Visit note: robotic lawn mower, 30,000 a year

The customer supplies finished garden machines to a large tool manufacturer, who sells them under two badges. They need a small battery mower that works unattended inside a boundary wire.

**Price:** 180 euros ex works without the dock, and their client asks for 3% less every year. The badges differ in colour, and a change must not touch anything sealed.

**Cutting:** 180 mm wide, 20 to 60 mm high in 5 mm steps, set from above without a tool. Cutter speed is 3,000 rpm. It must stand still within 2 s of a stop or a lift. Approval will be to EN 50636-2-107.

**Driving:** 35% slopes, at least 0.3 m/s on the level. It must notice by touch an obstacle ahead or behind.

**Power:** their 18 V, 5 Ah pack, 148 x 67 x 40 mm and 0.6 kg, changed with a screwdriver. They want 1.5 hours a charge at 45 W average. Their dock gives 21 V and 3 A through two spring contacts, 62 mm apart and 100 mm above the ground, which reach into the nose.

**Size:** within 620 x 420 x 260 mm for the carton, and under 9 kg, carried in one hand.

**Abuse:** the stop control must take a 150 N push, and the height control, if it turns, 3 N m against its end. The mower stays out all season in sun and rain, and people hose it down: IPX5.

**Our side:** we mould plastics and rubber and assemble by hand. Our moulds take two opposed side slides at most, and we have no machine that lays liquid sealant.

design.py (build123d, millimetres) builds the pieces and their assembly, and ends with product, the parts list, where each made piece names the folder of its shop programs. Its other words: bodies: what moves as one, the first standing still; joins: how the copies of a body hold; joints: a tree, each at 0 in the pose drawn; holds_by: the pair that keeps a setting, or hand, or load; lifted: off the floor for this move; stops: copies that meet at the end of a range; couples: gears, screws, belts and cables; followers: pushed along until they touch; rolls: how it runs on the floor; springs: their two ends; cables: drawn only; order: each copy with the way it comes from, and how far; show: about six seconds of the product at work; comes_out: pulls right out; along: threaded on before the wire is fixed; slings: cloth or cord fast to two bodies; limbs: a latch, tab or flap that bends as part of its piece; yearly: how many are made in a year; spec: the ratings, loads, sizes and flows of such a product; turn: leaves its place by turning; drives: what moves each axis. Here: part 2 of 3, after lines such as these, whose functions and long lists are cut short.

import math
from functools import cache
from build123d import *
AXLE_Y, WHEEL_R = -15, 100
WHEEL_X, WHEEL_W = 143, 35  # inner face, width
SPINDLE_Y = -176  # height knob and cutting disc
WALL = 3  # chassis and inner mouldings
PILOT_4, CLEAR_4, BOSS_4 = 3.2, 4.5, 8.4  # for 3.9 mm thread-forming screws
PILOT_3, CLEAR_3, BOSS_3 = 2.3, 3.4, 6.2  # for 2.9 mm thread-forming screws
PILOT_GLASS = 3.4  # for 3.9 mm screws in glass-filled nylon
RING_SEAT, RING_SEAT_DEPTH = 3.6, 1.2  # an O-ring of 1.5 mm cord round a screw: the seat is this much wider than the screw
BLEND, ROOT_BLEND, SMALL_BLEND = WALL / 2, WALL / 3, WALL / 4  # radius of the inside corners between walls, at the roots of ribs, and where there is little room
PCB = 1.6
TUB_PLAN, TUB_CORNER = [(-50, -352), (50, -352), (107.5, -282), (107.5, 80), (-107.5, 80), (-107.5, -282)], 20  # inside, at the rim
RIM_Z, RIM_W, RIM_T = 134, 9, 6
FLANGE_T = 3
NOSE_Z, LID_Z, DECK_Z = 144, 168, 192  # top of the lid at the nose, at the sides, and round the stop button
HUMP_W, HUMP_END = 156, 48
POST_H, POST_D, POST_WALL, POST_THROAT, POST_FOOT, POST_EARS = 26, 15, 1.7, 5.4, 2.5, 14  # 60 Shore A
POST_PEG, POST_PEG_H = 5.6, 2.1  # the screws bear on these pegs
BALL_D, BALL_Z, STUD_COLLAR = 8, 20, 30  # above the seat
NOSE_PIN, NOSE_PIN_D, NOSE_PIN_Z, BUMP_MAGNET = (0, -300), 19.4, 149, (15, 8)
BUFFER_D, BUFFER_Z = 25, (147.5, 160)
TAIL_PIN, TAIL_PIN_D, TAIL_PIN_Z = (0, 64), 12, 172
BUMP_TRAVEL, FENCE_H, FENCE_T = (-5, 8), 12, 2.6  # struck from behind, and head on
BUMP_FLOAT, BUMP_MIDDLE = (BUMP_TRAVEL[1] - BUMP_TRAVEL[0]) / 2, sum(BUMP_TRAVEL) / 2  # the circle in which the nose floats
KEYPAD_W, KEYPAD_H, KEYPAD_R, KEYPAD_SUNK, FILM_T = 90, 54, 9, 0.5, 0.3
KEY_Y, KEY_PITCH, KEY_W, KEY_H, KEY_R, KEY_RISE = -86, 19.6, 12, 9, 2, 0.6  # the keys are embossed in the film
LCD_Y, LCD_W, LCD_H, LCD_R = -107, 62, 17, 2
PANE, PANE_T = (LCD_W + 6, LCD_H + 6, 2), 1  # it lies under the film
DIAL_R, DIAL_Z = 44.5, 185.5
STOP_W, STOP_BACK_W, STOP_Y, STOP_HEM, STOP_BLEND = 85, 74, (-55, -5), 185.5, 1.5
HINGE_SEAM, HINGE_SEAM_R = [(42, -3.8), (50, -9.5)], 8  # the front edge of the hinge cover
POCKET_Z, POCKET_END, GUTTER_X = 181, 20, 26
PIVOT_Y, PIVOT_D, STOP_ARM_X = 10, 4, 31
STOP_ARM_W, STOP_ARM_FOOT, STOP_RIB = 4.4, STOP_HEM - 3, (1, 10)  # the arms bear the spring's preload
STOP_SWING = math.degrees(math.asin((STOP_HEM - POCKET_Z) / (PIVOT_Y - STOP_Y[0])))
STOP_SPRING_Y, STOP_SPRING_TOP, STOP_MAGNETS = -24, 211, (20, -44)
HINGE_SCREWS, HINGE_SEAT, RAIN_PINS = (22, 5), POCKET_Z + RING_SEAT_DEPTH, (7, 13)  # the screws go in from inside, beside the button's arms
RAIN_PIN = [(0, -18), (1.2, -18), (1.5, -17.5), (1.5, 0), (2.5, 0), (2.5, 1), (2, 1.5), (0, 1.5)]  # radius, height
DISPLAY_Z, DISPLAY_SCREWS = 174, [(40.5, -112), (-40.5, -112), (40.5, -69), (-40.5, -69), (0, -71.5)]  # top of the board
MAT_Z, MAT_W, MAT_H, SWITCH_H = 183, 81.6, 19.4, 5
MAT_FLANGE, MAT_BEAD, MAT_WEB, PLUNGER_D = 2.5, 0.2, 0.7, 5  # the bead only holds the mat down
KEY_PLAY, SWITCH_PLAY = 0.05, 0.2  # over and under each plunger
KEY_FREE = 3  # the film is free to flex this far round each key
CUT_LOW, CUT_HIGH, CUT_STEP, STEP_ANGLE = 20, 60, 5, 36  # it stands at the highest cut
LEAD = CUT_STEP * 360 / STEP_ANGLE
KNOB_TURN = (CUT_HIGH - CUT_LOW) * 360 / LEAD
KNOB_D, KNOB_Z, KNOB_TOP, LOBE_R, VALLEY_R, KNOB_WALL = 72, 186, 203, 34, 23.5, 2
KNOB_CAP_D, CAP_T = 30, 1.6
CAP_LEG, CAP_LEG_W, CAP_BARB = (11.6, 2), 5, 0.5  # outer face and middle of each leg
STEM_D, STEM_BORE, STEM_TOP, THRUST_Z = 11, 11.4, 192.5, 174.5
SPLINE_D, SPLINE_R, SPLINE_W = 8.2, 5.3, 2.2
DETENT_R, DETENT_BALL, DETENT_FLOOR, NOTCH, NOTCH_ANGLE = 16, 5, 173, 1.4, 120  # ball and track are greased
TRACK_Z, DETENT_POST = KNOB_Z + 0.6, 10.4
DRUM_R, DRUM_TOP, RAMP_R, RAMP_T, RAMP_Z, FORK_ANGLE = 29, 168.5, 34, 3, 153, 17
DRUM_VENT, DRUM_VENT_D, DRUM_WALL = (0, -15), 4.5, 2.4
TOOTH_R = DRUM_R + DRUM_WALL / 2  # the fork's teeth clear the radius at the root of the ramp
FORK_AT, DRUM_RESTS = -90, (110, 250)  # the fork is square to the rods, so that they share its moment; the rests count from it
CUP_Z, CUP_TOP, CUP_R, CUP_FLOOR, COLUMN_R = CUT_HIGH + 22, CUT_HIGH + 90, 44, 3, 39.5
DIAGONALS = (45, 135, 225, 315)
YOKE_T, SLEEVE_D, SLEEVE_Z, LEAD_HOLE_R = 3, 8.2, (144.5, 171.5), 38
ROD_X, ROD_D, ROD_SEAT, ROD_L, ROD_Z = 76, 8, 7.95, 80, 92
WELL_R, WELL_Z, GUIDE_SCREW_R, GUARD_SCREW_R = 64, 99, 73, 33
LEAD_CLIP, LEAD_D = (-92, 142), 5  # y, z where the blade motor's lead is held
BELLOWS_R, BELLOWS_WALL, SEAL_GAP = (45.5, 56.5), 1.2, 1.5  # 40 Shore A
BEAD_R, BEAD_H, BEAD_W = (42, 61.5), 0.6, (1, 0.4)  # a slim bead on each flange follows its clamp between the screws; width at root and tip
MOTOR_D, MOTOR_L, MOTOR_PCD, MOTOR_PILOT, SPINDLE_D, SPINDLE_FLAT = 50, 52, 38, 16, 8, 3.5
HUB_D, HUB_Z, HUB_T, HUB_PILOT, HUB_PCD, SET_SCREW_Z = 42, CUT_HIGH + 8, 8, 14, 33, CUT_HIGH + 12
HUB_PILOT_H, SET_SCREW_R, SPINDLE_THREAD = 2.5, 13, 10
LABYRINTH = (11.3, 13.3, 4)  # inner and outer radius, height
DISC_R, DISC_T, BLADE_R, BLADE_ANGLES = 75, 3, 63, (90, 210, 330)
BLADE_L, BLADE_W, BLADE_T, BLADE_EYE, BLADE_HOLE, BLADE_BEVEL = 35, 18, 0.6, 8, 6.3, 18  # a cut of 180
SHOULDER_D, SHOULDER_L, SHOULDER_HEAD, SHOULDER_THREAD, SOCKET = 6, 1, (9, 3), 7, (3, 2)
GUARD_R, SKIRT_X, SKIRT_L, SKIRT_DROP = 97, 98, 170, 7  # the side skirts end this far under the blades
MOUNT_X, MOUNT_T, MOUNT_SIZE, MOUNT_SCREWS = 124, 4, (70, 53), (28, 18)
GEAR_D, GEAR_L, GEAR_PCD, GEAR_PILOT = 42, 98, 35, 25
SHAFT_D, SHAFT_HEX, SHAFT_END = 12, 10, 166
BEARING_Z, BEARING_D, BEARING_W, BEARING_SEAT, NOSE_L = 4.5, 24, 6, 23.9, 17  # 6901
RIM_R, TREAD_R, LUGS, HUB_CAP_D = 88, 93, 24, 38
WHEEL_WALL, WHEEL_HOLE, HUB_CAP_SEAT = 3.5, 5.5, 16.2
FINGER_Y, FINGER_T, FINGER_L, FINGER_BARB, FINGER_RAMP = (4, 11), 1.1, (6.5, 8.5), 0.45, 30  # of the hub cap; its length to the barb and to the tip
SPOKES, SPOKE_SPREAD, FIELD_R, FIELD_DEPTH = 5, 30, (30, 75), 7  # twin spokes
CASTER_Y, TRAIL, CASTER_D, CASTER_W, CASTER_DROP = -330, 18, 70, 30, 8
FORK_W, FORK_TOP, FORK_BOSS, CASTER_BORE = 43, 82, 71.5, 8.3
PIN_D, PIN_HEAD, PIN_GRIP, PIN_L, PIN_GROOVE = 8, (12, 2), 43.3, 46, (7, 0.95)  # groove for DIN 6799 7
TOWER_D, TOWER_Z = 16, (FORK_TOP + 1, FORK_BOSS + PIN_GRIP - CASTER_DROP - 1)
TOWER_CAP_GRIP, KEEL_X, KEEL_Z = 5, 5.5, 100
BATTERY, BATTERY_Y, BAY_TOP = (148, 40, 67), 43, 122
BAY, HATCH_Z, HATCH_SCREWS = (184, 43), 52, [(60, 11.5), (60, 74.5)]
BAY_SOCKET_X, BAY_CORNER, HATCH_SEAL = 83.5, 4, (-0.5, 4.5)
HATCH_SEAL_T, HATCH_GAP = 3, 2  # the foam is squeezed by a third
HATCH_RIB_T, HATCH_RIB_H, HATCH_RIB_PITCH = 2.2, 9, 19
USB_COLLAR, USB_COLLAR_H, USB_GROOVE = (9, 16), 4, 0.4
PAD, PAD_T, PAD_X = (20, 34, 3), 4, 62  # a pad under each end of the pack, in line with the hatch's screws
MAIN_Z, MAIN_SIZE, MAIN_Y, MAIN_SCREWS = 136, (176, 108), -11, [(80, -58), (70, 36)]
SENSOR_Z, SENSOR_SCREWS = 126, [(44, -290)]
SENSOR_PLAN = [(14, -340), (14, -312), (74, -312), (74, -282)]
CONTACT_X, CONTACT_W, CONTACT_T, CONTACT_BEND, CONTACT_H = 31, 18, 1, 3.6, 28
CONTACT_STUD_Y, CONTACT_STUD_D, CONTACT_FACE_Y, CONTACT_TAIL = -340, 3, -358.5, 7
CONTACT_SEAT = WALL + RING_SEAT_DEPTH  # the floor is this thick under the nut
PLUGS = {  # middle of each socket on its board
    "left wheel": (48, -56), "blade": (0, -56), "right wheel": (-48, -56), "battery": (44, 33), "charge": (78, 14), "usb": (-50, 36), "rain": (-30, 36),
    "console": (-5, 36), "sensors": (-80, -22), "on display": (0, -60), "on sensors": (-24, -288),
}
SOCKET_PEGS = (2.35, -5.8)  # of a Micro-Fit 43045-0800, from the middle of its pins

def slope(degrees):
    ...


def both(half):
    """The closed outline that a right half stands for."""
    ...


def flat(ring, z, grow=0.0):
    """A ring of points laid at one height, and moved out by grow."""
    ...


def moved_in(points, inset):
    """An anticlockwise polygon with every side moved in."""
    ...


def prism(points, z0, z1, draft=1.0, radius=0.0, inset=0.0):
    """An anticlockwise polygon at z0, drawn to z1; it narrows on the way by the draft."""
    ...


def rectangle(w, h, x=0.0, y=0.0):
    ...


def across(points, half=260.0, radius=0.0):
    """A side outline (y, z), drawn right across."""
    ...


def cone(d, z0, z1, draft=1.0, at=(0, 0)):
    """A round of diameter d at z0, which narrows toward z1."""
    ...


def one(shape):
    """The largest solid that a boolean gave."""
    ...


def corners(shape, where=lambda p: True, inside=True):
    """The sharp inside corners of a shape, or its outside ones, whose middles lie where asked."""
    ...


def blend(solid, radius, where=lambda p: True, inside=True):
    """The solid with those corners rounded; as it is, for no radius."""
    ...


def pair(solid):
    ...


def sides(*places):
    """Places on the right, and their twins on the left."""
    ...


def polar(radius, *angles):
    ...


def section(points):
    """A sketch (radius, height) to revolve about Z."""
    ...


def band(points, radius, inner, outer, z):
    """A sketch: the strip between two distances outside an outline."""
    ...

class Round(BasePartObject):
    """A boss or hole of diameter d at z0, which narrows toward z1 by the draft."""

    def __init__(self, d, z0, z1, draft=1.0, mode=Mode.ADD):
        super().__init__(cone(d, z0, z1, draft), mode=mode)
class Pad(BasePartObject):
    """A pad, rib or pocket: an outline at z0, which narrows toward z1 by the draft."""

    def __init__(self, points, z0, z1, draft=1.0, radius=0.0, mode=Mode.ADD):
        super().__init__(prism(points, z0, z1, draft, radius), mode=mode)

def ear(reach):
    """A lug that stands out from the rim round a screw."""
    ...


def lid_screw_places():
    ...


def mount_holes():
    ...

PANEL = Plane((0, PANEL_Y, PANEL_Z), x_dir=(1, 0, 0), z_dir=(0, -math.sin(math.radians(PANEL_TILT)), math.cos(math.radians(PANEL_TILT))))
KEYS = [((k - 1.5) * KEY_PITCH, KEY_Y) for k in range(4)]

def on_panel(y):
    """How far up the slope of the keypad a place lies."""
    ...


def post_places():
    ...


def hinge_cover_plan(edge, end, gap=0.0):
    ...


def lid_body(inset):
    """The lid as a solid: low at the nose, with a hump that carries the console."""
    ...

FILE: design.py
def make_chassis_lid():
    with BuildPart() as lid:
        add(lid_body(0))
        Pad(moved_in(TUB_PLAN, -RIM_W), RIM_Z, RIM_Z + FLANGE_T, 1.5, TUB_CORNER + RIM_W)
        fillet(corners(lid.part, lambda p: p.Z < NOSE_Z - 1), BLEND)
        with Locations(*lid_screw_places()):
            Pad(ear(5.5), RIM_Z, RIM_Z + FLANGE_T)
            Round(CLEAR_4, RIM_Z, RIM_Z + FLANGE_T, 0, Mode.SUBTRACT)
        add(lid_body(WALL), mode=Mode.SUBTRACT)
        # blind bosses under the shell posts
        with Locations(*post_places()), Locations((POST_EARS, 0), (-POST_EARS, 0)):
            Round(BOSS_3, -1, -10.5)
            Round(POST_PEG, -1, POST_PEG_H)
            Round(PILOT_3, POST_PEG_H, -8, 0.5, Mode.SUBTRACT)
        # a round fence lets the shell's nose pin float every way, and ends its travel; two slots drain it
        d, top = BUFFER_D + 2 * BUMP_FLOAT, NOSE_Z + FENCE_H
        with Locations((NOSE_PIN[0], NOSE_PIN[1] + BUMP_MIDDLE)):
            Round(d + 2 * FENCE_T - 0.4, top, NOSE_Z - 1, -0.7)
            Round(d, BUFFER_Z[1], NOSE_Z, 0.7, Mode.SUBTRACT)
            fillet(corners(lid.part, lambda p: math.hypot(p.X, p.Y - NOSE_PIN[1]) < d), BLEND)
            with PolarLocations(d / 2 + 5.2, 6, 30):  # buttresses
                Pad(rectangle(8.6, 2.2), NOSE_Z - 1, top - 0.5, 0.7)
            with PolarLocations(d / 2, 2, -120, 60, endpoint=True):
                Pad(rectangle(8, 3), NOSE_Z, top, -1, mode=Mode.SUBTRACT)
        # the tail pin slides between two more, which keep the shell off the wheels
        for s in (1, -1):
            with Locations((s * (TAIL_PIN_D / 2 + 0.25 + FENCE_T / 2), TAIL_PIN[1])):
                Pad(rectangle(FENCE_T, 30, 0, -3), LID_Z - 1, LID_Z + FENCE_H, 0.5)
                with GridLocations(0, 10, 1, 2):
                    Pad(rectangle(9, 2.2, s * 4.5, BUMP_MIDDLE), LID_Z - 1, LID_Z + FENCE_H - 0.5, 0.7)
        # dial: bearing of the drum with its O-ring seat, detent pocket, and the ticks of the scale
        with Locations((0, SPINDLE_Y)):
            Round(STEM_D + 7.4, DIAL_Z - 1, DIAL_Z - 5.5)
            Round(STEM_D + 5.2, DIAL_Z - 1, THRUST_Z)
            Round(STEM_D + 8, DIAL_Z - 1, KNOB_Z, 3)
            Round(STEM_BORE, THRUST_Z, KNOB_Z, 0, Mode.SUBTRACT)
            Round(STEM_BORE + 2, THRUST_Z, THRUST_Z + 2.5, 25, Mode.SUBTRACT)  # leads the stem in
            Round(STEM_D + 3.2, KNOB_Z, KNOB_Z - 3, 0, Mode.SUBTRACT)
            with Locations((0, DETENT_R)):
                Round(DETENT_POST, DETENT_FLOOR - 2.5, DIAL_Z - 1, -0.5)
                Round(DETENT_BALL + 3.4, DIAL_Z - 1, TRACK_Z - 0.4, 3)
                Round(DETENT_BALL + 0.3, DETENT_FLOOR, DIAL_Z + 1, 0, Mode.SUBTRACT)
            with PolarLocations(KNOB_D / 2 + 3.6, round(KNOB_TURN / STEP_ANGLE) + 1, -90, -KNOB_TURN, endpoint=True):
                Pad(rectangle(4.6, 1.2), DIAL_Z + 0.1, DIAL_Z - 0.5, 10, mode=Mode.SUBTRACT)
        # keypad: recess of the film, seat of the key mat, key holes, window and board bosses
        add(prism(rectangle(KEYPAD_W + 0.8, KEYPAD_H + 0.8), -KEYPAD_SUNK, 1, -12, KEYPAD_R + 0.4).moved(PANEL.location), mode=Mode.SUBTRACT)
        under_panel = PANEL.offset(-1).reverse()
        mat, seat = rectangle(MAT_W, MAT_H, 0, KEY_Y), DISPLAY_Z + MAT_FLANGE
        add(prism(mat, seat, 200, -0.7, 3).cut(prism(mat, seat, 200, 0.7, 3, 1.8)).split(under_panel))
        with Locations(*KEYS):
            Pad(rectangle(KEY_W + 2 * KEY_FREE, KEY_H + 2 * KEY_FREE), MAT_Z + 3, 200, 0, KEY_R + KEY_FREE, Mode.SUBTRACT)
        Pad(rectangle(LCD_W + 1, LCD_H + 1, 0, LCD_Y), 180, 200, 0, 1.5, Mode.SUBTRACT)
        add(prism(rectangle(LCD_W + 7, LCD_H + 7, 0, LCD_Y), 180, 200, 0, 2).split(PANEL.offset(-KEYPAD_SUNK - PANE_T)), mode=Mode.SUBTRACT)
        for at in DISPLAY_SCREWS:
            add(cone(BOSS_3 - 0.4, DISPLAY_Z, 200, -0.7, at).split(under_panel))
            add(cone(PILOT_3, DISPLAY_Z, DISPLAY_Z + 10, 0.5, at), mode=Mode.SUBTRACT)
        # stop button: cradles of its pivots, pads on which it bottoms, spigot of its spring, seats of the hinge cover, and bosses of the rain pins
        with Locations(*sides((STOP_ARM_X + 5, PIVOT_Y))):
            Pad(rectangle(2.6, 10), POCKET_Z - 1, STOP_HEM + PIVOT_D / 2)
            Pad(rectangle(4, PIVOT_D + 0.3), STOP_HEM - PIVOT_D / 2 - 0.1, DECK_Z, 0, mode=Mode.SUBTRACT)
        with Locations((0, STOP_Y[1] - 1)), GridLocations(22, 0, 3, 1):
            Pad(rectangle(2.4, 6), POCKET_Z - 1, STOP_HEM - (PIVOT_Y - STOP_Y[1] + KNOB_WALL) * slope(STOP_SWING) - 0.1)
        with Locations((0, STOP_SPRING_Y)):
            Round(7, POCKET_Z - 1, POCKET_Z + 3, 2)
            Round(4, POCKET_Z + 3, POCKET_Z, 2, Mode.SUBTRACT)
        with Locations(*sides(HINGE_SCREWS)):
            Round(BOSS_4 + 1.2, POCKET_Z - 1, HINGE_SEAT)
            Round(3.2, POCKET_Z - WALL, HINGE_SEAT, 0, Mode.SUBTRACT)
            Round(3 + RING_SEAT, POCKET_Z, HINGE_SEAT, 0, Mode.SUBTRACT)  # O-ring 3 x 1.5
        with Locations(*sides(RAIN_PINS)):
            Round(7, POCKET_Z - 1, DECK_Z + 0.5)
            Round(3.1, DECK_Z + 0.5, POCKET_Z - WALL, -0.5, Mode.SUBTRACT)
    return lid.part


def make_battery_hatch():
    seat = moved_in(rectangle(*BAY), -5.8)
    with BuildPart() as hatch:
        Pad(moved_in(seat, -1.6), 0, -WALL, 2, 11)
        extrude(band(seat, 9.4, 0, 1.6, 0), 2.8, dir=(0, 0, 1))
        with Locations(*(Location((x, y - BATTERY_Y, 0), (0, 0, math.copysign(90, y - BATTERY_Y))) for x, y in sides(*HATCH_SCREWS))):
            Pad(ear(6), 0, -WALL, 2)
            Round(11, 0, 4, 0, Mode.SUBTRACT)
            Round(CLEAR_4, -WALL, 0, 0, Mode.SUBTRACT)
        # ribs along the hatch, and across it between the screws, keep it flat against gasket and pads
        with GridLocations(0, HATCH_RIB_PITCH, 1, 3):
            Pad(rectangle(BAY[0] - 10, HATCH_RIB_T), -1, -WALL - HATCH_RIB_H)
        with Locations(*sides((HATCH_SCREWS[0][0], 0))):
            Pad(rectangle(HATCH_RIB_T, 2 * HATCH_RIB_PITCH), -1, -WALL - HATCH_RIB_H)
    return hatch.part


def make_hatch_gasket():
    with BuildPart() as gasket:
        extrude(band(rectangle(*BAY), BAY_CORNER, *HATCH_SEAL, 0), HATCH_SEAL_T, dir=(0, 0, 1))
    return gasket.part


def make_battery_pad():
    with BuildPart() as pad:
        with BuildSketch():
            RectangleRounded(*PAD)
        extrude(amount=PAD_T)
    return pad.part


def make_usb_bung():
    """A cap over the USB socket's collar, with a lip for its groove and a tab to pull; z = 0 is the collar's end."""
    collar, rim = rectangle(*USB_COLLAR), USB_COLLAR_H - 0.2
    with BuildPart() as bung:
        Pad(moved_in(collar, -1.6), -1.6, rim, 1, 3.6)
        Pad(rectangle(8, 12, 0, USB_COLLAR[1] / 2 + 1), -1.6, 0, 1, 2)
        Pad(moved_in(collar, 0.15), 0, rim - 1.2, 0, 1.85, Mode.SUBTRACT)
        Pad(moved_in(collar, USB_GROOVE + 0.1), rim - 1.2, rim, 0, 1.5, Mode.SUBTRACT)
    return bung.part


def make_charging_contact():
    """Its foot lies under the tub, its face stands behind the slot; the origin is at the stud."""
    reach, t, r = CONTACT_STUD_Y - CONTACT_FACE_Y, CONTACT_T, CONTACT_BEND
    with BuildPart() as contact:
        with BuildSketch(Plane.YZ) as profile:
            Polygon((CONTACT_TAIL, 0), (t - reach, 0), (t - reach, CONTACT_H), (-reach, CONTACT_H), (-reach, -t), (CONTACT_TAIL, -t), align=None)
            fillet(profile.vertices().sort_by_distance((t - reach, 0))[0], r)
            fillet(profile.vertices().sort_by_distance((-reach, -t))[0], r + t)
        extrude(amount=CONTACT_W / 2, both=True)
        Hole(CONTACT_STUD_D / 2)
    return contact.part


def make_shell_post():
    """A hollow rubber column that sways; its head snaps over the shell's ball stud."""
    r, ball, throat = POST_D / 2, BALL_D / 2, POST_THROAT / 2
    with BuildPart() as post:
        with BuildSketch():
            SlotCenterToCenter(2 * POST_EARS, 12)
            Circle(r + 2.5)
        extrude(amount=POST_FOOT)
        revolve(section([(0, POST_FOOT), (r + 0.3, POST_FOOT), (r, BALL_Z), (r - 0.2, POST_H), (0, POST_H)]), Axis.Z)
        with Locations((0, 0, BALL_Z)):
            Sphere(ball, mode=Mode.SUBTRACT)
        revolve(section([(0, BALL_Z), (throat, BALL_Z), (throat, POST_H - 2.4), (ball + 0.4, POST_H), (0, POST_H)]), Axis.Z, mode=Mode.SUBTRACT)
        Round(POST_D + 0.6 - 2 * POST_WALL, 0, BALL_Z - ball - 2, 1, Mode.SUBTRACT)
        with Locations((POST_EARS, 0), (-POST_EARS, 0)):
            Round(POST_PEG, 0, POST_FOOT, 0, Mode.SUBTRACT)
    return post.part


# ================================================================ console
def stop_body(inset, radius=0.0):
    """The stop cap as a solid: a faceted wedge with a raised thumb pad."""
    front, back = STOP_Y
    plan = both([(STOP_W / 2, front), (STOP_BACK_W / 2, back)])
    body = prism(plan, STOP_HEM - inset, 230, 2, 3 + inset / 2, inset)
    facets = [((0, front + 0.5, 199), (0, -13.5, 7.5)), ((0, -47, 212.5), (0, -1, 6.5)), ((0, back - 1, 212), (0, 1, 0.8))]
    facets += [((s * 41.5, front, 199), (s * 0.6, -0.1, 0.79)) for s in (1, -1)]
    for point, normal in facets:
        body = body.split(Plane(point, z_dir=normal).offset(-inset).reverse())
    top = Plane((0, -24, 219), x_dir=(1, 0, 0), z_dir=(0, -1, 6.5))
    pad = prism(rectangle(43, 21), -inset, -5, -35, 2, inset * slope(27.5))
    if radius:
        body, pad = one(body), pad.fillet(radius, pad.faces().sort_by(Axis.Z)[-1].edges())
        body = body.fillet(radius, [edge for edge in body.edges() if edge.bounding_box().min.Z > STOP_HEM + 1])
    return one(body.fuse(pad.moved(top.location)))


def make_stop_button():
    with BuildPart() as cap:
        add(stop_body(0, STOP_BLEND))
        fillet(corners(cap.part), KNOB_WALL / 2)
        add(stop_body(KNOB_WALL, KNOB_WALL / 2), mode=Mode.SUBTRACT)
        # arms with pivots
        with Locations(*sides((STOP_ARM_X, 0))):
            for z in (DECK_Z - WALL - 0.6, STOP_ARM_FOOT):
                Pad(rectangle(STOP_ARM_W, PIVOT_Y + 2.4 - STOP_Y[1] + 1.5, 0, (PIVOT_Y + 2.4 + STOP_Y[1] - 1.5) / 2), STOP_HEM, z)
            Pad(rectangle(STOP_ARM_W - 0.2, 6, 0, STOP_Y[1] + 1.8), STOP_HEM + 1, DECK_Z - WALL)
        # a rib ties each arm to the roof
        add([prism(rectangle(*STOP_RIB, *at), STOP_HEM, 225, -0.5) & stop_body(KNOB_WALL / 2) for at in sides((STOP_ARM_X, STOP_Y[1] - 1 - STOP_RIB[1] / 2))])
        with Locations(*sides((STOP_ARM_X + 3.5, PIVOT_Y, STOP_HEM))):
            Cylinder(PIVOT_D / 2, 9, rotation=(0, 90, 0))
        # sockets of the spring and of the two magnets
        add(cone(12.4, STOP_SPRING_TOP - 5, 225, -0.7, (0, STOP_SPRING_Y)) & stop_body(KNOB_WALL / 2))
        add([cone(8.6, STOP_HEM, 225, -0.5, at) & stop_body(KNOB_WALL / 2) for at in sides(STOP_MAGNETS)])
        with Locations((0, STOP_SPRING_Y)):
            Round(9.6, STOP_SPRING_TOP - 5, STOP_SPRING_TOP, 1, Mode.SUBTRACT)
            Round(6.4, STOP_SPRING_TOP, 216.5, 1, Mode.SUBTRACT)
        with Locations(*sides(STOP_MAGNETS)):
            Round(6.1, STOP_HEM, STOP_HEM + 3, 0, Mode.SUBTRACT)
            Round(5.4, STOP_HEM + 3, 210.4, 0.5, Mode.SUBTRACT)
    return cap.part


def make_hinge_cover():
    """Closes the console behind the stop button, and keeps its pivots in their cradles."""
    with BuildPart() as cover:
        Pad(hinge_cover_plan(HUMP_W / 2 - 3, HUMP_END - 3), DECK_Z - WALL, DECK_Z, 2, HINGE_SEAM_R)
        with Locations(*sides((STOP_ARM_X + 5, PIVOT_Y))):
            Pad(rectangle(2, 9), DECK_Z - 1, STOP_HEM + PIVOT_D / 2 + 0.2)
        with Locations(*sides(HINGE_SCREWS)):  # each blind boss bears on an O-ring
            Round(BOSS_4, HINGE_SEAT, DECK_Z - 1, -0.6)
            Round(PILOT_3, HINGE_SEAT, DECK_Z - 2, 0.5, Mode.SUBTRACT)
        with Locations(*sides(RAIN_PINS)):
            Round(7.6, DECK_Z - WALL, DECK_Z, 0, Mode.SUBTRACT)
    return cover.part


def make_rain_pin():
    with BuildPart() as pin:
        revolve(section(RAIN_PIN), Axis.Z)
    return pin.part


def film_keys():
    """The hollows under the embossed keys."""
    return [prism(rectangle(KEY_W, KEY_H, x, on_panel(y)), 0, KEY_RISE, 45, KEY_R, -KEY_RISE) for x, y in KEYS]


def make_keypad_film():
    """One self-adhesive film seals the keys; round the window it is stuck to the pane."""
    with BuildPart() as film:
        with BuildSketch():
            RectangleRounded(KEYPAD_W, KEYPAD_H, KEYPAD_R)
            with Locations((0, on_panel(LCD_Y))):
                RectangleRounded(LCD_W, LCD_H, LCD_R, mode=Mode.SUBTRACT)
        extrude(amount=FILM_T)
        with Locations((0, 0, FILM_T)):
            add(film_keys())
        add(film_keys(), mode=Mode.SUBTRACT)
    return film.part


def make_display_window():
    with BuildPart() as pane:
        with BuildSketch():
            RectangleRounded(*PANE)
        extrude(amount=PANE_T)
    return pane.part


def make_key_mat():
    """Four silicone plungers on one web lie under the film's keys; its flange is held between the lid and the display board."""
    plan, flange = rectangle(MAT_W, MAT_H, 0, KEY_Y), DISPLAY_Z + MAT_FLANGE
    with BuildPart() as mat:
        Pad(plan, DISPLAY_Z, flange, 1, 3)
        extrude(band(plan, 3, -1.4, -0.5, flange), MAT_BEAD, dir=(0, 0, 1))
        Pad(moved_in(plan, 2.2), DISPLAY_Z, MAT_Z, 0.7, 1)
        for x, y in KEYS:
            add(prism(rectangle(KEY_W - 0.6, KEY_H - 0.6, x, y), MAT_Z - 0.5, 200, 1, KEY_R).split(PANEL.offset(KEY_RISE - KEYPAD_SUNK - KEY_PLAY).reverse()))
        Pad(moved_in(plan, 3.3), DISPLAY_Z, MAT_Z - MAT_WEB, 0.7, 0.6, Mode.SUBTRACT)
        with Locations(*KEYS):  # each is solid, with a short stem on its switch
            Round(PLUNGER_D, DISPLAY_Z + SWITCH_H + SWITCH_PLAY, MAT_Z, -1)
    return mat.part


# ================================================================ height adjustment (about the spindle's axis)
def star(z, inset):
    """The five lobes of the knob; one points to the scale."""
    half = [(LOBE_R, 9.5), (VALLEY_R + 2, 20), (VALLEY_R, 36), (VALLEY_R + 2, 52)]
    points = [polar(r, a - 90)[0] for r, a in (*((r, -a) for r, a in reversed(half)), *half)]
    points = [Vector(*p) for p in flat(points, z, -inset)[1:-1]]
    lobe = Edge.make_spline(points, [Vector(-p.Y, p.X) * 0.3 for p in (points[0], points[-1])], parameters=list(range(6)), scale=False)
    return Wire([lobe.rotate(Axis.Z, 72 * k) for k in range(5)])


def knob_body(inset):
    grip = Solid.make_loft([star(KNOB_Z - inset, inset), star(KNOB_TOP - 5.5 - inset / 2, inset + 0.6), star(KNOB_TOP, inset + 3.2 - inset / 4)], ruled=True)
    crown_line = [(0, 170), (45, 170), (45, KNOB_TOP - 7.5 - inset), (17, KNOB_TOP - 0.2 - inset), (0, KNOB_TOP - 0.2 - inset)]
    return one(grip & Solid.revolve(section(crown_line), 360, Axis.Z))


def spline(play):
    """Five teeth in six places, so that the knob goes on one way only."""
    tooth = prism(rectangle(3 + 2 * play, SPLINE_W + 2 * play, SPLINE_R - 1.5), KNOB_Z - 0.2, STEM_TOP, 0.6)
    return one(cone(SPLINE_D + 2 * play, KNOB_Z - 0.2, STEM_TOP, 0.6).fuse(*(tooth.rotate(Axis.Z, 150 + 60 * k) for k in range(5))))


KNOB_CAP_Z = KNOB_TOP - 0.2 - CAP_T  # the cap lies flush

def make_height_knob():
    seat, floor, radius = KNOB_CAP_D / 2 - 1.5, STEM_TOP + KNOB_WALL, KNOB_WALL / 2
    with BuildPart() as knob:
        add(knob_body(0))
        Round(KNOB_D + 8, KNOB_Z, KNOB_Z + KNOB_WALL, 0)
        fillet(corners(knob.part), radius)
        revolve(section([(KNOB_D / 2, KNOB_Z), (KNOB_D, KNOB_Z), (KNOB_D, KNOB_TOP), (KNOB_D / 2 - KNOB_WALL * slope(15), KNOB_TOP), (KNOB_D / 2 - KNOB_WALL * slope(15), KNOB_Z + KNOB_WALL)]), Axis.Z, mode=Mode.SUBTRACT)
        add(blend(knob_body(KNOB_WALL), radius, lambda p: p.Z > KNOB_Z, inside=False), mode=Mode.SUBTRACT)
        # hub on the drum's spline, and the track of the detent with a notch at each step
        Round(2 * seat + 4.2, STEM_TOP, KNOB_TOP - 1, -1)
        Round(STEM_D + 4.6, KNOB_Z, STEM_TOP + 1, -1)
        revolve(section([(DETENT_R - 1, TRACK_Z), (DETENT_R + 1, TRACK_Z), (DETENT_R + 1.2, KNOB_TOP - 1.2), (DETENT_R - 1.3, KNOB_TOP - 1.2)]), Axis.Z)
        Round(2 * seat - 0.4, floor, KNOB_CAP_Z, -1, Mode.SUBTRACT)
        fillet(corners(knob.part, lambda p: math.hypot(p.X, p.Y) < DETENT_R + 2 and abs(p.Z - KNOB_CAP_Z) > 0.1), radius)
        half = (NOTCH + 1) * slope(NOTCH_ANGLE / 2)
        with PolarLocations(DETENT_R, 360 // STEP_ANGLE, 90):
            add(across([(-half, TRACK_Z - 1), (half, TRACK_Z - 1), (0, TRACK_Z + NOTCH)], 2), mode=Mode.SUBTRACT)
        add(spline(0.06), mode=Mode.SUBTRACT)
        Round(KNOB_CAP_D + 0.2, KNOB_CAP_Z, KNOB_TOP, -2, Mode.SUBTRACT)
        with Locations((0, KNOB_CAP_D / 2)):  # to prise the cap off
            Pad(rectangle(3.2, 1.8), KNOB_CAP_Z, KNOB_TOP, -2, mode=Mode.SUBTRACT)
        Round(CLEAR_4, STEM_TOP - 1, floor + 1, 0, Mode.SUBTRACT)
        with Locations(*sides((CAP_LEG[0] - 0.95, CAP_LEG[1]))):  # for the cap's legs
            Pad(rectangle(2, CAP_LEG_W + 0.3), STEM_TOP - 1, floor + 1, 0, mode=Mode.SUBTRACT)
        with Locations((0, 5.5 - LOBE_R, KNOB_TOP - 3.2)):  # the pointer
            Box(1.2, 6, 1.6, rotation=(14.6, 0, 0), align=(Align.CENTER, Align.CENTER, Align.MIN), mode=Mode.SUBTRACT)
    return knob.part


def make_knob_cap():
    top, r, (x, y) = KNOB_CAP_Z, KNOB_CAP_D / 2, CAP_LEG
    with BuildPart() as cap:
        revolve(section([(0, top), (r, top), (r - 0.02, top + CAP_T - 0.3), (r - 0.3, top + CAP_T), (0, top + CAP_T)]), Axis.Z)
        # two legs hook under the knob's floor
        leg = section([(x - 1.15, top), (x, top), (x, STEM_TOP - 0.03), (x + CAP_BARB, STEM_TOP - 0.25), (x - 0.3, STEM_TOP - 2.2), (x - 1, STEM_TOP - 2.2)])
        add(pair(Solid.extrude(leg.moved(Pos(0, y - CAP_LEG_W / 2, 0)), (0, CAP_LEG_W, 0))))
        with PolarLocations(KNOB_CAP_D / 2 - 2.5, 5, -90):
            Pad(rectangle(7, 3), top + CAP_T + 0.1, top + CAP_T - 0.4, 15, 1.2, Mode.SUBTRACT)
    return cap.part


def ramp_height(angle):
    """The middle of the drum's left-handed ramp; the yoke's fork stands at angle 0."""
    return RAMP_Z - angle * LEAD / 360


def helical(r0, r1, below, above, start, end, floor=None):
    """A strip along the ramp, between two radii and two heights; or from a level floor up to it."""
    count = max(round((end - start) / 10), 3)
    wires = []
    for angle in (start + (end - start) * k / count for k in range(count + 1)):
        z = ramp_height(angle)
        low = z + below if floor is None else floor
        wires.append(Wire.make_polygon([(*polar(r, FORK_AT + angle)[0], h) for r, h in ((r0, low), (r1, low), (r1, z + above), (r0, z + above))]))
    return Solid.make_loft(wires)


RAMP_START, RAMP_END = -FORK_ANGLE - 8, KNOB_TURN + FORK_ANGLE + 1


def drum_hem(lift=0.0, r=60):
    """All that lies under the drum's helical hem."""
    low = ramp_height(RAMP_END) - RAMP_T / 2 + lift
    gap = [(*polar(r, FORK_AT + a)[0], z) for a, z in ((RAMP_END, low), (RAMP_START + 360, ramp_height(RAMP_START) - RAMP_T / 2 + lift))]
    wires = [Wire.make_polygon([(x * k, y * k, h) for k, h in ((20 / r, 80), (1, 80), (1, z), (20 / r, z))]) for x, y, z in gap]
    return [helical(20, r, 0, lift - RAMP_T / 2, RAMP_START, RAMP_END, 80), Solid.make_loft(wires, ruled=True)]


def make_height_drum():
    foot = ramp_height(RAMP_END) - RAMP_T
    with BuildPart() as drum:
        Round(2 * DRUM_R, foot, DRUM_TOP, 0.7)
        fillet(drum.faces().sort_by(Axis.Z)[-1].edges(), 1.5 * DRUM_WALL)
        Round(STEM_D + 0.32, DRUM_TOP, KNOB_Z - 0.2, 0.6)
        Round(2 * (DRUM_R - DRUM_WALL), foot, DRUM_TOP - WALL, 0.7, Mode.SUBTRACT)
        fillet(corners(drum.part), DRUM_WALL / 2)
        add(one(spline(0) & cone(2 * SPLINE_R - 2.4, STEM_TOP, KNOB_Z - 1, -30)))  # tapered to find the lid's bore and the knob
        add(helical(DRUM_R - 1.6, RAMP_R, -RAMP_T / 2 - 0.5, RAMP_T / 2, RAMP_START + 0.5, RAMP_END - 0.5))
        for hem in drum_hem(0.2):
            add(hem, mode=Mode.SUBTRACT)
        fillet([edge for edge in corners(drum.part, lambda p: p.Z < DRUM_TOP - WALL) if edge.length > 2 * RAMP_T], DRUM_WALL / 2)
        add(helical(DRUM_R - 1.6, RAMP_R - 0.3, 0, RAMP_T / 2 + 3, RAMP_START + 1, -FORK_ANGLE - 2))  # a lug keeps it from running out of the fork before the knob is on
        # four fins bear under the lid against the detent's spring, over four ribs that stiffen the roof
        with PolarLocations(0, 4, DIAGONALS[0]):
            Pad(rectangle(3.6, 2.4, STEM_D / 2 + 1.2), DRUM_TOP - 1, THRUST_Z - 0.2)
            Pad(rectangle(DRUM_R - 6, 2.2, (DRUM_R + 2) / 2), DRUM_TOP - 2, DRUM_TOP - WALL - 7)
        fillet(corners(drum.part, lambda p: abs(p.Z - DRUM_TOP + WALL) < 0.1), ROOT_BLEND)
        Round(STEM_D - 4.6, DRUM_TOP - WALL, STEM_TOP - 14.5, 1, Mode.SUBTRACT)
        Round(PILOT_4, STEM_TOP, STEM_TOP - 12.5, 0.5, Mode.SUBTRACT)
        with Locations(DRUM_VENT):
            Round(DRUM_VENT_D, DRUM_TOP - WALL, DRUM_TOP, 0, Mode.SUBTRACT)
        # two ribs meet the lid's detent post at the ends of the scale
        for angle, side in ((90, -1), (90 + KNOB_TURN, 1)):
            with Locations(Rot(0, 0, angle)):
                Pad(rectangle(12, 3.2, DETENT_R, side * (DETENT_POST / 2 + 1.6)), DRUM_TOP - 1, DRUM_TOP + 4.5, 0.5)
        fillet(corners(drum.part, lambda p: abs(p.Z - DRUM_TOP) < 0.1 and math.hypot(p.X, p.Y) > STEM_D - 2), ROOT_BLEND)
    return drum.part


def make_lift_yoke():
    """Slides on the two rods, carries the motor cup, and grips the drum's ramp with three teeth. Rods and ramp are greased."""
    top, bore = CUP_TOP + YOKE_T, RAMP_R + 1
    with BuildPart() as yoke:
        with BuildSketch(Plane.XY.offset(CUP_TOP)):
            Circle(CUP_R + 2)
            Polygon(*both([(30, -30), (ROD_X, -6), (ROD_X, 6), (30, 30)]), align=None)
            Circle(bore, mode=Mode.SUBTRACT)
            with Locations(*polar(COLUMN_R, *DIAGONALS)):
                Circle(CLEAR_4 / 2, mode=Mode.SUBTRACT)
            with Locations((0, LEAD_HOLE_R)):  # the motor's lead clicks into a keyhole
                Circle(LEAD_D / 2 + 0.05, mode=Mode.SUBTRACT)
                Rectangle(LEAD_D - 0.8, 5, align=(Align.CENTER, Align.MAX), mode=Mode.SUBTRACT)
        extrude(amount=YOKE_T)
        with Locations(*sides((ROD_X, 0))):
            Round(ROD_D + 5.4, CUP_TOP, SLEEVE_Z[1])
            Round(ROD_D + 5.4, CUP_TOP, SLEEVE_Z[0])
        with Locations(*sides(((ROD_X - 5 + bore + 1) / 2, 0))):
            Pad(rectangle(ROD_X - 5 - bore - 1, 2.2), top - 1, top + 11)
        with Locations(*sides((ROD_X, 0))):
            Round(SLEEVE_D, *SLEEVE_Z, 0, Mode.SUBTRACT)
        # the fork: one tooth under the ramp, and one over it on either side
        span = FORK_ANGLE + 3
        for z0, z1 in ((top - 1, top + 8.5), (CUP_TOP + 1, CUP_TOP - 3.5)):
            revolve(section([(bore, z0), (bore + 3, z0), (bore + 2.8, z1), (bore + 0.2, z1)]).rotate(Axis.Z, FORK_AT - span), Axis.Z, 2 * span)
        for start, end, below, above in ((-6, 6, -RAMP_T / 2 - 3, -RAMP_T / 2), (-FORK_ANGLE, -9, RAMP_T / 2 + 0.2, RAMP_T / 2 + 3.2), (9, FORK_ANGLE, RAMP_T / 2 + 0.2, RAMP_T / 2 + 3.2)):
            add(helical(TOOTH_R, bore + 1, below, above, start, end))
    return yoke.part


def make_motor_cup():
    floor, draft = CUP_Z + CUP_FLOOR, 0.8
    with BuildPart() as cup:
        Round(2 * CUP_R, CUP_TOP, CUP_Z, draft)
        Round(2 * (CUP_R - WALL), CUP_TOP, floor, draft, Mode.SUBTRACT)
        column = one(prism(rectangle(12, 7.8, COLUMN_R + 2.1), CUP_TOP, floor - 1, -0.6, 3.7) & cone(2 * CUP_R - WALL, CUP_TOP, CUP_Z, draft))
        with PolarLocations(0, 4, DIAGONALS[0]):
            add(column)
        fillet(corners(cup.part), BLEND)
        with Locations(*polar(COLUMN_R, *DIAGONALS)):
            Round(PILOT_GLASS, CUP_TOP, CUP_TOP - 32, 0.5, Mode.SUBTRACT)
            Round(PILOT_4, CUP_Z, CUP_Z + 33, 0.5, Mode.SUBTRACT)  # cores the column
        for angle in DRUM_RESTS:  # two fins stand just under the ramp, and keep the drum upright while the lid goes on
            with Locations(Rot(0, 0, FORK_AT + angle)):
                Pad(rectangle(12, 2.6, DRUM_R + 7), floor - 1, ramp_height(angle) - RAMP_T / 2 - 0.6, 0.5)
        fillet(corners(cup.part, lambda p: abs(p.Y) < 18 and p.Z > floor - 0.1), ROOT_BLEND)
        with Locations(*polar(GUARD_SCREW_R, *DIAGONALS)):  # blind, and outside the seal
            Round(BOSS_4 - 0.4, floor - 1, CUP_Z + 15)
            Round(PILOT_GLASS, CUP_Z, CUP_Z + 12.5, 0.5, Mode.SUBTRACT)
        fillet(corners(cup.part, lambda p: abs(p.Z - floor) < 0.1 and abs(p.Y) > 18), ROOT_BLEND)
        Round(2 * LABYRINTH[0] - 1.6, CUP_Z, CUP_Z - 5)  # houses the lip seal
        fillet(corners(cup.part, lambda p: p.Z < CUP_Z + 1), BLEND)
        Round(MOTOR_PILOT, floor, CUP_Z - 3.5, 0, Mode.SUBTRACT)
        Round(SPINDLE_D + 3, floor, CUP_Z - 6, 0, Mode.SUBTRACT)
        with PolarLocations(MOTOR_PCD / 2, 4):
            Round(CLEAR_4, floor, CUP_Z, 0, Mode.SUBTRACT)
            Round(4 + RING_SEAT, floor, floor - RING_SEAT_DEPTH, 0, Mode.SUBTRACT)  # O-ring 4 x 1.5
    return cup.part


def make_guide_ring():
    """Carries the two rods, and clamps the bellows on the tub's well."""
    z = WELL_Z + SEAL_GAP
    with BuildPart() as guide:
        with BuildSketch(Plane.XY.offset(z)):
            Circle(WELL_R + 4)
            with PolarLocations(GUIDE_SCREW_R - 4, 4, DIAGONALS[0]):
                SlotOverall(24, 14)
            with Locations(*sides((ROD_X - 4, 0))):
                SlotOverall(24, 16)
            Circle(CUP_R + 2, mode=Mode.SUBTRACT)
            with Locations(*polar(GUIDE_SCREW_R, *DIAGONALS)):
                Circle(CLEAR_4 / 2, mode=Mode.SUBTRACT)
        extrude(amount=3)
        revolve(section([(WELL_R - 4, z + 2), (WELL_R - 1.8, z + 2), (WELL_R - 2, z + 8), (WELL_R - 3.8, z + 8)]), Axis.Z)
        with PolarLocations(GUIDE_SCREW_R - 0.5, 4, DIAGONALS[0]), GridLocations(0, BOSS_4 + 1.8, 1, 2):  # cheeks centre it on the tub's four bosses
            Pad(rectangle(6, 2), z, z - 3, 4)
        with Locations(*sides((ROD_X, 0))):
            Round(ROD_D + 5.6, z + 1, ROD_Z - 4.6)
            Round(ROD_SEAT, z + 3, ROD_Z, 0, Mode.SUBTRACT)
            Round(ROD_SEAT, ROD_Z, ROD_Z - 2.3, 59, Mode.SUBTRACT)
    return guide.part


def make_bellows():
    """Six flat webs between seven slots, cut in turn from outside and inside; 76 mm of wall span 57 at the lowest cut."""
    (inner, outer), t, slots = BELLOWS_R, BELLOWS_WALL, 7
    pitch = (WELL_Z - CUP_Z + t) / slots
    with BuildPart() as bellows:
        revolve(section([(inner, CUP_Z), (outer, CUP_Z), (outer, WELL_Z), (inner, WELL_Z)]), Axis.Z)
        for k in range(slots):
            mouth, root = (inner, outer - t) if k % 2 else (outer, inner + t)
            z, half = CUP_Z - t / 2 + (k + 0.5) * pitch, (pitch - t) / 2
            low, high = (0 if k == end else 0.15 for end in (0, slots - 1))
            revolve(section([(mouth, z - half - low), (root, z - half + low), (root, z + half - high), (mouth, z + half + high)]), Axis.Z, mode=Mode.SUBTRACT)
        for (r0, r1), r, z, way in (((GUARD_SCREW_R - 6, inner + t), BEAD_R[0], CUP_Z, 1), ((inner, WELL_R + 2), BEAD_R[1], WELL_Z, -1)):
            back, peak, (base, tip) = z - way * SEAL_GAP, z + way * BEAD_H, (w / 2 for w in BEAD_W)
            revolve(section([(r0, back), (r1, back), (r1, z), (r + base, z), (r + tip, peak), (r - tip, peak), (r - base, z), (r0, z)]), Axis.Z)
        with Locations(*polar(GUARD_SCREW_R, *DIAGONALS)):
            Round(7.2, CUP_Z - SEAL_GAP, CUP_Z, 0, Mode.SUBTRACT)
    return bellows.part


# ================================================================ cutting spindle
def make_blade_guard():
    """A hood that is open ahead for the grass; a skirt on each side, outside the swath, reaches below the blades at every height."""
    top, hem = CUP_Z - SEAL_GAP, CUT_HIGH + 2
    outer = [(25, top), (72, top), (GUARD_R - 2, top - 11), (GUARD_R, hem)]
    inner = [(GUARD_R - WALL, hem), (GUARD_R - 4.6, top - 13.1), (71.3, top - WALL), (25, top - WALL)]
    with BuildPart() as guard:
        Pad(rectangle(2 * SKIRT_X, SKIRT_L), hem, hem + WALL, 1, 2)
        Round(2 * GUARD_R - WALL, hem, hem + WALL, 12, Mode.SUBTRACT)
        revolve(section(outer + inner), Axis.Z)
        with Locations(*sides((SKIRT_X - WALL / 2 - 0.2, 0))):
            Pad(rectangle(WALL, SKIRT_L - 4), hem, CUT_HIGH - SKIRT_DROP, 1, 1)
        r = BEAD_R[0]  # a rib backs the bellows' bead
        revolve(section([(r - 1.2, top - 1), (r - 1, top - 7), (r + 1, top - 7), (r + 1.2, top - 1)]), Axis.Z)
        with Locations(*polar(GUARD_SCREW_R, *DIAGONALS)):
            Round(7, top - 1, CUP_Z, 2)
            Round(CLEAR_4, top - WALL, CUP_Z, 0, Mode.SUBTRACT)
    return guard.part


def make_disc_hub():
    """z = 0 is the face on which the disc sits, and the floor that an end screw draws against the shaft. The set screw, toward +y, takes the torque."""
    r0, r1, h = LABYRINTH
    r, bore, pilot = HUB_D / 2, SPINDLE_D / 2, HUB_PILOT / 2
    with BuildPart() as hub:
        revolve(section([(bore, 0), (CLEAR_4 / 2, 0), (CLEAR_4 / 2, -HUB_PILOT_H), (pilot - 0.5, -HUB_PILOT_H), (pilot, 0.5 - HUB_PILOT_H), (pilot, 0), (r, 0), (r, HUB_T), (r1, HUB_T), (r1, HUB_T + h), (r0, HUB_T + h), (r0, HUB_T), (bore + 0.5, HUB_T), (bore, HUB_T - 0.5)]), Axis.Z)
        with PolarLocations(HUB_PCD / 2, 3, 30):
            Round(4, 0, HUB_T, 0, Mode.SUBTRACT)
        with Locations(Location((0, 0, SET_SCREW_Z - HUB_Z), (-90, 0, 0))):
            Round(4, 0, r, 0, Mode.SUBTRACT)
            Round(4.5, SET_SCREW_R, r + 1, 0, Mode.SUBTRACT)
    return hub.part


def make_cutting_disc():
    rim, t = CUT_HIGH + SHOULDER_L, DISC_T
    under = [(HUB_PILOT / 2 + 0.1, HUB_Z - t), (26, HUB_Z - t), (34, rim), (DISC_R - 2, rim), (DISC_R, rim + 5)]
    over = [(DISC_R - 2.4, rim + 5.8), (DISC_R - 4, rim + t), (34.7, rim + t), (26.7, HUB_Z), (HUB_PILOT / 2 + 0.1, HUB_Z)]
    with BuildPart() as disc:
        revolve(section(under + over), Axis.Z)
        with Locations(*polar(BLADE_R, *BLADE_ANGLES)):
            Round(10.4, rim + 1, rim + 11)
            Round(5, rim, rim + 9, 0, Mode.SUBTRACT)
        with PolarLocations(HUB_PCD / 2, 3, 30):
            Round(CLEAR_4, HUB_Z - t, HUB_Z, 0, Mode.SUBTRACT)
    return disc.part


def make_blade():
    """Both long edges are ground, so that it cuts either way."""
    half, run = BLADE_W / 2, BLADE_T / slope(BLADE_BEVEL)
    with BuildPart() as blade:
        with BuildSketch(Plane.YZ.offset(-BLADE_EYE)):
            Polygon((-half, 0), (half, 0), (half - run, BLADE_T), (run - half, BLADE_T), align=None)
        extrude(amount=BLADE_L)
        Hole(BLADE_HOLE / 2)
    return blade.part


def blade_screw_section():
    (d, h), end = SHOULDER_HEAD, SHOULDER_L + SHOULDER_THREAD
    return [(0, -end), (1.6, -end), (2, -end + 0.4), (2, -SHOULDER_L), (SHOULDER_D / 2, -SHOULDER_L), (SHOULDER_D / 2, 0), (d / 2, 0), (d / 2, h - 1), (d / 2 - 1, h), (0, h)]


def make_blade_screw():
    with BuildPart() as screw:
        revolve(section(blade_screw_section()), Axis.Z)
        with BuildSketch(Plane.XY.offset(SHOULDER_HEAD[1])):
            RegularPolygon(SOCKET[0] / 2, 6, major_radius=False)
        extrude(amount=-SOCKET[1], mode=Mode.SUBTRACT)
    return screw.part


# ================================================================ wheels (z along the axle, outward)
def make_motor_mount():
    with BuildPart() as mount:
        Pad(rectangle(*MOUNT_SIZE), 0, MOUNT_T, 2, 6)
        Round(BEARING_D + 4.6, MOUNT_T, NOSE_L, 0.7)
        with PolarLocations(21, 2):
            Pad(rectangle(16, 2.2), MOUNT_T - 1, MOUNT_T + 6, 2)
        r = BEARING_SEAT / 2  # reamed
        revolve(section([(0, BEARING_Z - 1.8), (r - 3, BEARING_Z - 1.8), (r, BEARING_Z), (r, NOSE_L - 0.5), (r + 0.5, NOSE_L), (0, NOSE_L)]), Axis.Z, mode=Mode.SUBTRACT)
        Round(BEARING_D - 4, 0, BEARING_Z, 0, Mode.SUBTRACT)
        Round(GEAR_PILOT + 0.1, 0, 2.2, 0, Mode.SUBTRACT)
        revolve(section([(21.7, 0), (24.6, 0), (24.6, 1.5), (21.7, 1.5)]), Axis.Z, mode=Mode.SUBTRACT)  # O-ring 44 x 2
        with Locations(*polar(GEAR_PCD / 2, *DIAGONALS)):
            Round(CLEAR_3, 0, MOUNT_T, 0, Mode.SUBTRACT)
            Round(3 + RING_SEAT, 0, RING_SEAT_DEPTH, 0, Mode.SUBTRACT)  # O-ring 3 x 1.5
        with Locations(*mount_holes()):
            Round(CLEAR_4, 0, MOUNT_T, 0, Mode.SUBTRACT)
    return mount.part


def rim_keys():
    """A fin under each lug of the tread."""
    return [prism(rectangle(7.4, 2.8, RIM_R + 1.8), WHEEL_W - WALL, 0, 0.6).rotate(Axis.Z, 360 * k / LUGS) for k in range(LUGS)]


def sunk_field(angle):
    """The floor of the field between two spokes that are this far apart."""
    inner, outer = FIELD_R
    apex, corner = 5.5 / math.sin(math.radians(angle / 2)), outer * math.cos(math.radians(angle / 2.5))
    half = [(r, (r - apex) * slope(angle / 2)) for r in (inner, corner)]
    return [*((r, -w) for r, w in half), (outer, 0), *reversed(half)]


def wheel_body(inset):
    """The wheel as a solid: five pairs of spokes stand between sunk fields."""
    face, floor, pitch = WHEEL_W - inset, SHAFT_END - WHEEL_X + 3, 360 / SPOKES
    body = Solid.revolve(section([(0, -inset), (RIM_R - 0.5 - inset * 0.85, -inset), (RIM_R - inset * 1.15, face), (RIM_R - 6, face), (RIM_R - 7, face - 1.5), (26, face), (0, face)]), 360, Axis.Z)
    fields = [prism(sunk_field(angle), WHEEL_W - FIELD_DEPTH - inset, WHEEL_W + 1, -28, 1.5, -inset * 0.45).rotate(Axis.Z, pitch * (k + turn)) for angle, turn in ((pitch - SPOKE_SPREAD, 0), (SPOKE_SPREAD, 0.5)) for k in range(SPOKES)]
    return one(body.cut(*fields, cone(HUB_CAP_D - 7 + 2 * inset, floor - inset, WHEEL_W + 1, -1)))


def cap_seat(floor):
    """The section of the wheel's recess, with a bead for the fingers of the hub cap."""
    r, barb = HUB_CAP_SEAT, WHEEL_W - FINGER_L[0]
    return [(0, floor), (r + FINGER_BARB - 0.03, floor), (r + FINGER_BARB, barb), (r, barb + FINGER_BARB / slope(FINGER_RAMP)), (r + 0.5, WHEEL_W + 1), (0, WHEEL_W + 1)]


def make_drive_wheel():
    end = SHAFT_END - WHEEL_X
    with BuildPart() as wheel:
        add(wheel_body(0))
        revolve(section([(RIM_R - 2, WHEEL_W - WALL), (TREAD_R + 1, WHEEL_W - WALL), (TREAD_R + 0.5, WHEEL_W), (RIM_R - 2, WHEEL_W)]), Axis.Z)
        add(rim_keys())  # they drive the tread
        add(wheel_body(WHEEL_WALL), mode=Mode.SUBTRACT)
        # hub and ribs
        Round(SHAFT_HEX + 7, 2, end + 1, -1)
        for start, turn in ((6, 0), (FIELD_R[0] + 3, 180 / SPOKES)):
            rib = one(prism(rectangle(RIM_R - start, 2.3, (RIM_R + start) / 2), WHEEL_W, 6, 0.7) & wheel_body(WHEEL_WALL / 2))
            with PolarLocations(0, SPOKES, turn):
                add(rib)
        for flats, z0, z1, draft in ((SHAFT_HEX - 0.03, end, 0, -0.25), (SHAFT_HEX + 1.2, 2, 3.2, 30)):
            Pad(polar(flats / math.sqrt(3), *range(0, 360, 60)), z0, z1, draft, mode=Mode.SUBTRACT)
        Round(WHEEL_HOLE, end - 1, WHEEL_W, 0, Mode.SUBTRACT)
        revolve(section(cap_seat(end + 3)), Axis.Z, mode=Mode.SUBTRACT)
        Pad(rectangle(7, 6, HUB_CAP_D / 2 - 0.5), WHEEL_W - 1.4, WHEEL_W + 1, -5, mode=Mode.SUBTRACT)  # to prise the cap off
    return wheel.part


def make_tread():
    """A soft band, moulded onto the wheel, with lugs right across and a small tooth between them on the outer edge."""
    width = WHEEL_W - WALL
    with BuildPart() as tread:
        Round(2 * TREAD_R, 0, width, 0)
        with PolarLocations(0, LUGS):
            Pad([(TREAD_R - 1, -5.8), (WHEEL_R - 0.1, -3.6), (WHEEL_R, 0), (WHEEL_R - 0.1, 3.6), (TREAD_R - 1, 5.8)], 0, width, 0)
        with PolarLocations(0, LUGS, 180 / LUGS):
            Pad([(TREAD_R - 1, -3), (TREAD_R + 4, -1.8), (TREAD_R + 4, 1.8), (TREAD_R - 1, 3)], width - 8, width, 0)
        Round(2 * (RIM_R - 0.5), 0, WHEEL_W, -math.degrees(math.atan(0.5 / WHEEL_W)), Mode.SUBTRACT)
        add(rim_keys(), mode=Mode.SUBTRACT)
    return tread.part


def make_hub_cap():
    """A plate on four springy fingers."""
    r, seat, top, (near, far) = HUB_CAP_D / 2, HUB_CAP_SEAT - 0.04, WHEEL_W, FINGER_Y
    barb, tip = (top - length for length in FINGER_L)
    finger = [(seat - FINGER_T, top), (seat - FINGER_T + 0.1, tip), (seat - 0.1, tip), (seat + FINGER_BARB, barb), (seat, barb + FINGER_BARB / slope(FINGER_RAMP)), (seat, top)]
    with BuildPart() as cap:
        revolve(section(finger), Axis.Z)
        for y, width in ((0, 2 * near), (far + 5, 10), (-far - 5, 10)):
            Pad(rectangle(HUB_CAP_D, width, 0, y), tip, top, 0, mode=Mode.SUBTRACT)
        revolve(section([(0, top), (r, top), (r - 0.02, top + CAP_T - 0.3), (r - 0.3, top + CAP_T), (0, top + CAP_T)]), Axis.Z)
    return cap.part


# ================================================================ caster
def fork_gap():
    return prism(rectangle(FORK_W - 8.4, 90), FORK_TOP - 4, -10, -0.6)


def make_caster_fork():
    """About the swivel's axis."""
    axle_z, w = CASTER_D / 2, FORK_W / 2
    side = [(-11, FORK_TOP), (-12, 70), (TRAIL - 8, axle_z - 5), (TRAIL - 3, axle_z - 9), (TRAIL + 5, axle_z - 9), (TRAIL + 10, axle_z - 3), (TRAIL + 9, axle_z + 8), (14, FORK_TOP)]
    with BuildPart() as fork:
        with BuildSketch(Plane.YZ) as profile:
            Polygon(*side, align=None)
            fillet(profile.vertices(), 3)
        extrude(amount=w, both=True, taper=0.6)
        add(fork_gap(), mode=Mode.SUBTRACT)
        Round(PIN_D + 6.4, FORK_TOP - 1, FORK_BOSS)
        with Locations(*sides((11.5, 0))):
            Pad(rectangle(13, 2.4), FORK_TOP - 1, FORK_BOSS + 1)
        Round(PIN_D - 0.09, FORK_TOP, FORK_BOSS, 0, Mode.SUBTRACT)
        with Locations((0, TRAIL, axle_z)):
            Cylinder((PIN_D - 0.09) / 2, FORK_W + 2, rotation=(0, 90, 0), mode=Mode.SUBTRACT)
    return fork.part


def make_caster_wheel():
    """A crowned rim on a middle web."""
    r, w, hub = CASTER_D / 2, CASTER_W / 2, FORK_W / 2 - 4.1
    half = [(CASTER_BORE / 2, hub), (PIN_D / 2 + 2.8, hub), (PIN_D / 2 + 3.2, 1.3), (r - 4, 1.3), (r - 3.75, w), (r - 1.8, w), (r - 0.5, 9)]
    with BuildPart() as wheel:
        revolve(section([*half, (r, 0), *((x, -z) for x, z in reversed(half))]), Axis.Z)
        for z in (w - 4, 4 - w):
            with PolarLocations(r / 2 + 1.5, 6):
                Pad(rectangle(r - 9, 1.8), 0, z)
    return wheel.part


def caster_pin_section():
    (d, h), r = PIN_HEAD, PIN_D / 2
    return [(0, -h), (d / 2 - 0.5, -h), (d / 2, 0.5 - h), (d / 2, 0), (r, 0), (r, PIN_L - 0.5), (r - 0.5, PIN_L), (0, PIN_L)]


def make_caster_pin():
    """Serves as stem and as axle; it is knurled under the head."""
    (groove, width), r = PIN_GROOVE, PIN_D / 2
    with BuildPart() as pin:
        revolve(section(caster_pin_section()), Axis.Z)
        revolve(section([(groove / 2, PIN_GRIP), (r, PIN_GRIP), (r, PIN_GRIP + width), (groove / 2, PIN_GRIP + width)]), Axis.Z, mode=Mode.SUBTRACT)
    return pin.part


def make_caster_cap():
    """Seals the top of the tower."""
    with BuildPart() as cap:
        Round(TOWER_D + 2.8, TOWER_Z[1] - TOWER_CAP_GRIP, SENSOR_Z - 2.5, 0.7)
        Round(TOWER_D - 1.1, TOWER_Z[1] - TOWER_CAP_GRIP, SENSOR_Z - 4, 0, Mode.SUBTRACT)
    return cap.part


# ================================================================ boards
def board_plans():
    """Outline and screw holes of each board, seen from above."""
    return {
        "main": (rectangle(*MAIN_SIZE, 0, MAIN_Y), sides(*MAIN_SCREWS)),
        "display": (rectangle(90, 86, 0, -81), DISPLAY_SCREWS),
        "sensor": (both(SENSOR_PLAN), sides(*SENSOR_SCREWS)),
    }


def bare_board(name):
    plan, holes = board_plans()[name]
    with BuildPart() as board:
        Pad(plan, 0, PCB, 0, 2)
        with Locations(*holes):
            Round(3.2, 0, PCB, 0, Mode.SUBTRACT)
    return board.part


def make_main_board():
    with BuildPart() as board:
        add(bare_board("main"))
        with Locations(*(PLUGS[name] for name in ("left wheel", "blade", "right wheel"))), Locations(*sides(SOCKET_PEGS)):
            Round(3, 0, PCB, 0, Mode.SUBTRACT)
    return board.part


def make_display_board():
    return bare_board("display")


def make_sensor_board():
    return bare_board("sensor")


# ================================================================ springs and bought parts
NOTCH_SEAT = TRACK_Z + NOTCH - DETENT_BALL / 2 / math.sin(math.radians(NOTCH_ANGLE / 2))  # middle of the ball
SPRING_SEAT = NOTCH_SEAT - 1.85  # the ball nests in the spring's last coil
DETENT_SPRING = dict(wire=0.7, outer=4.8, active_coils=7, free_length=13.5, fitted_length=round(SPRING_SEAT - DETENT_FLOOR, 2))
NUT_H, TERMINAL_T, LARGE_WASHER = 2.4, 0.8, 0.8
TERMINAL_SEAT = CONTACT_SEAT + LARGE_WASHER + NUT_H
STOP_SPRING = dict(wire=0.8, outer=9, active_coils=8, free_length=43, fitted_length=STOP_SPRING_TOP - POCKET_Z)


def ring(outer, inner, z0, z1):
    with BuildPart() as part:
        Round(outer, z0, z1, 0)
        if inner:
            Round(inner, z0, z1, 0, Mode.SUBTRACT)
    return part.part


def make_detent_spring():
    return ring(DETENT_SPRING["outer"], DETENT_SPRING["outer"] - 2 * DETENT_SPRING["wire"], 0, DETENT_SPRING["fitted_length"])


def make_stop_spring():
    return ring(STOP_SPRING["outer"], STOP_SPRING["outer"] - 2 * STOP_SPRING["wire"], 0, STOP_SPRING["fitted_length"])


def screw(d, length, head, height, tip, socket=0.0):
    """tip: diameter and length of the point. A screw without a socket has a cross recess."""
    with BuildPart() as part:
        crown_line = [(head / 2, height)] if height >= d else [(head / 2, height * 0.45), (head * 0.3, height)]
        revolve(section([(0, -length), (tip[0] / 2, -length), (d / 2, tip[1] - length), (d / 2, 0), (head / 2, 0), *crown_line, (0, height)]), Axis.Z)
        with BuildSketch(Plane.XY.offset(height)):
            if socket:
                RegularPolygon(socket / 2, 6, major_radius=False)
            else:
                Rectangle(head * 0.5, d * 0.22)
                Rectangle(d * 0.22, head * 0.5)
        extrude(amount=-height * 0.55, mode=Mode.SUBTRACT)
    return part.part


def make_nut(collar=0.0):
    with BuildPart() as nut:
        with BuildSketch():
            RegularPolygon(2.75, 6, major_radius=False)
            Circle(1.5, mode=Mode.SUBTRACT)
        extrude(amount=NUT_H)
        if collar:
            add(ring(5.2, 3, NUT_H, NUT_H + collar))
    return nut.part


def make_e_clip():
    with BuildPart() as clip:
        with BuildSketch():
            Circle(7)
            Circle(PIN_GROOVE[0] / 2, mode=Mode.SUBTRACT)
            Polygon((0, -2.92), (3.5, -2.92), (8, -4.5), (8, 4.5), (3.5, 2.92), (0, 2.92), align=None, mode=Mode.SUBTRACT)
        extrude(amount=0.9)
    return clip.part


def make_ball_stud():
    """z = 0 is the face of its collar."""
    with BuildPart() as stud:
        with Locations((0, 0, STUD_COLLAR - BALL_Z)):
            Sphere(BALL_D / 2)
        with BuildSketch():
            RegularPolygon(4.5, 6, major_radius=False)
        extrude(amount=3)
        revolve(section([(0, -13), (0.4, -13), (1.95, -9.9), (1.95, 0), (2.5, 0), (2.5, 8), (0, 8)]), Axis.Z)
    return stud.part
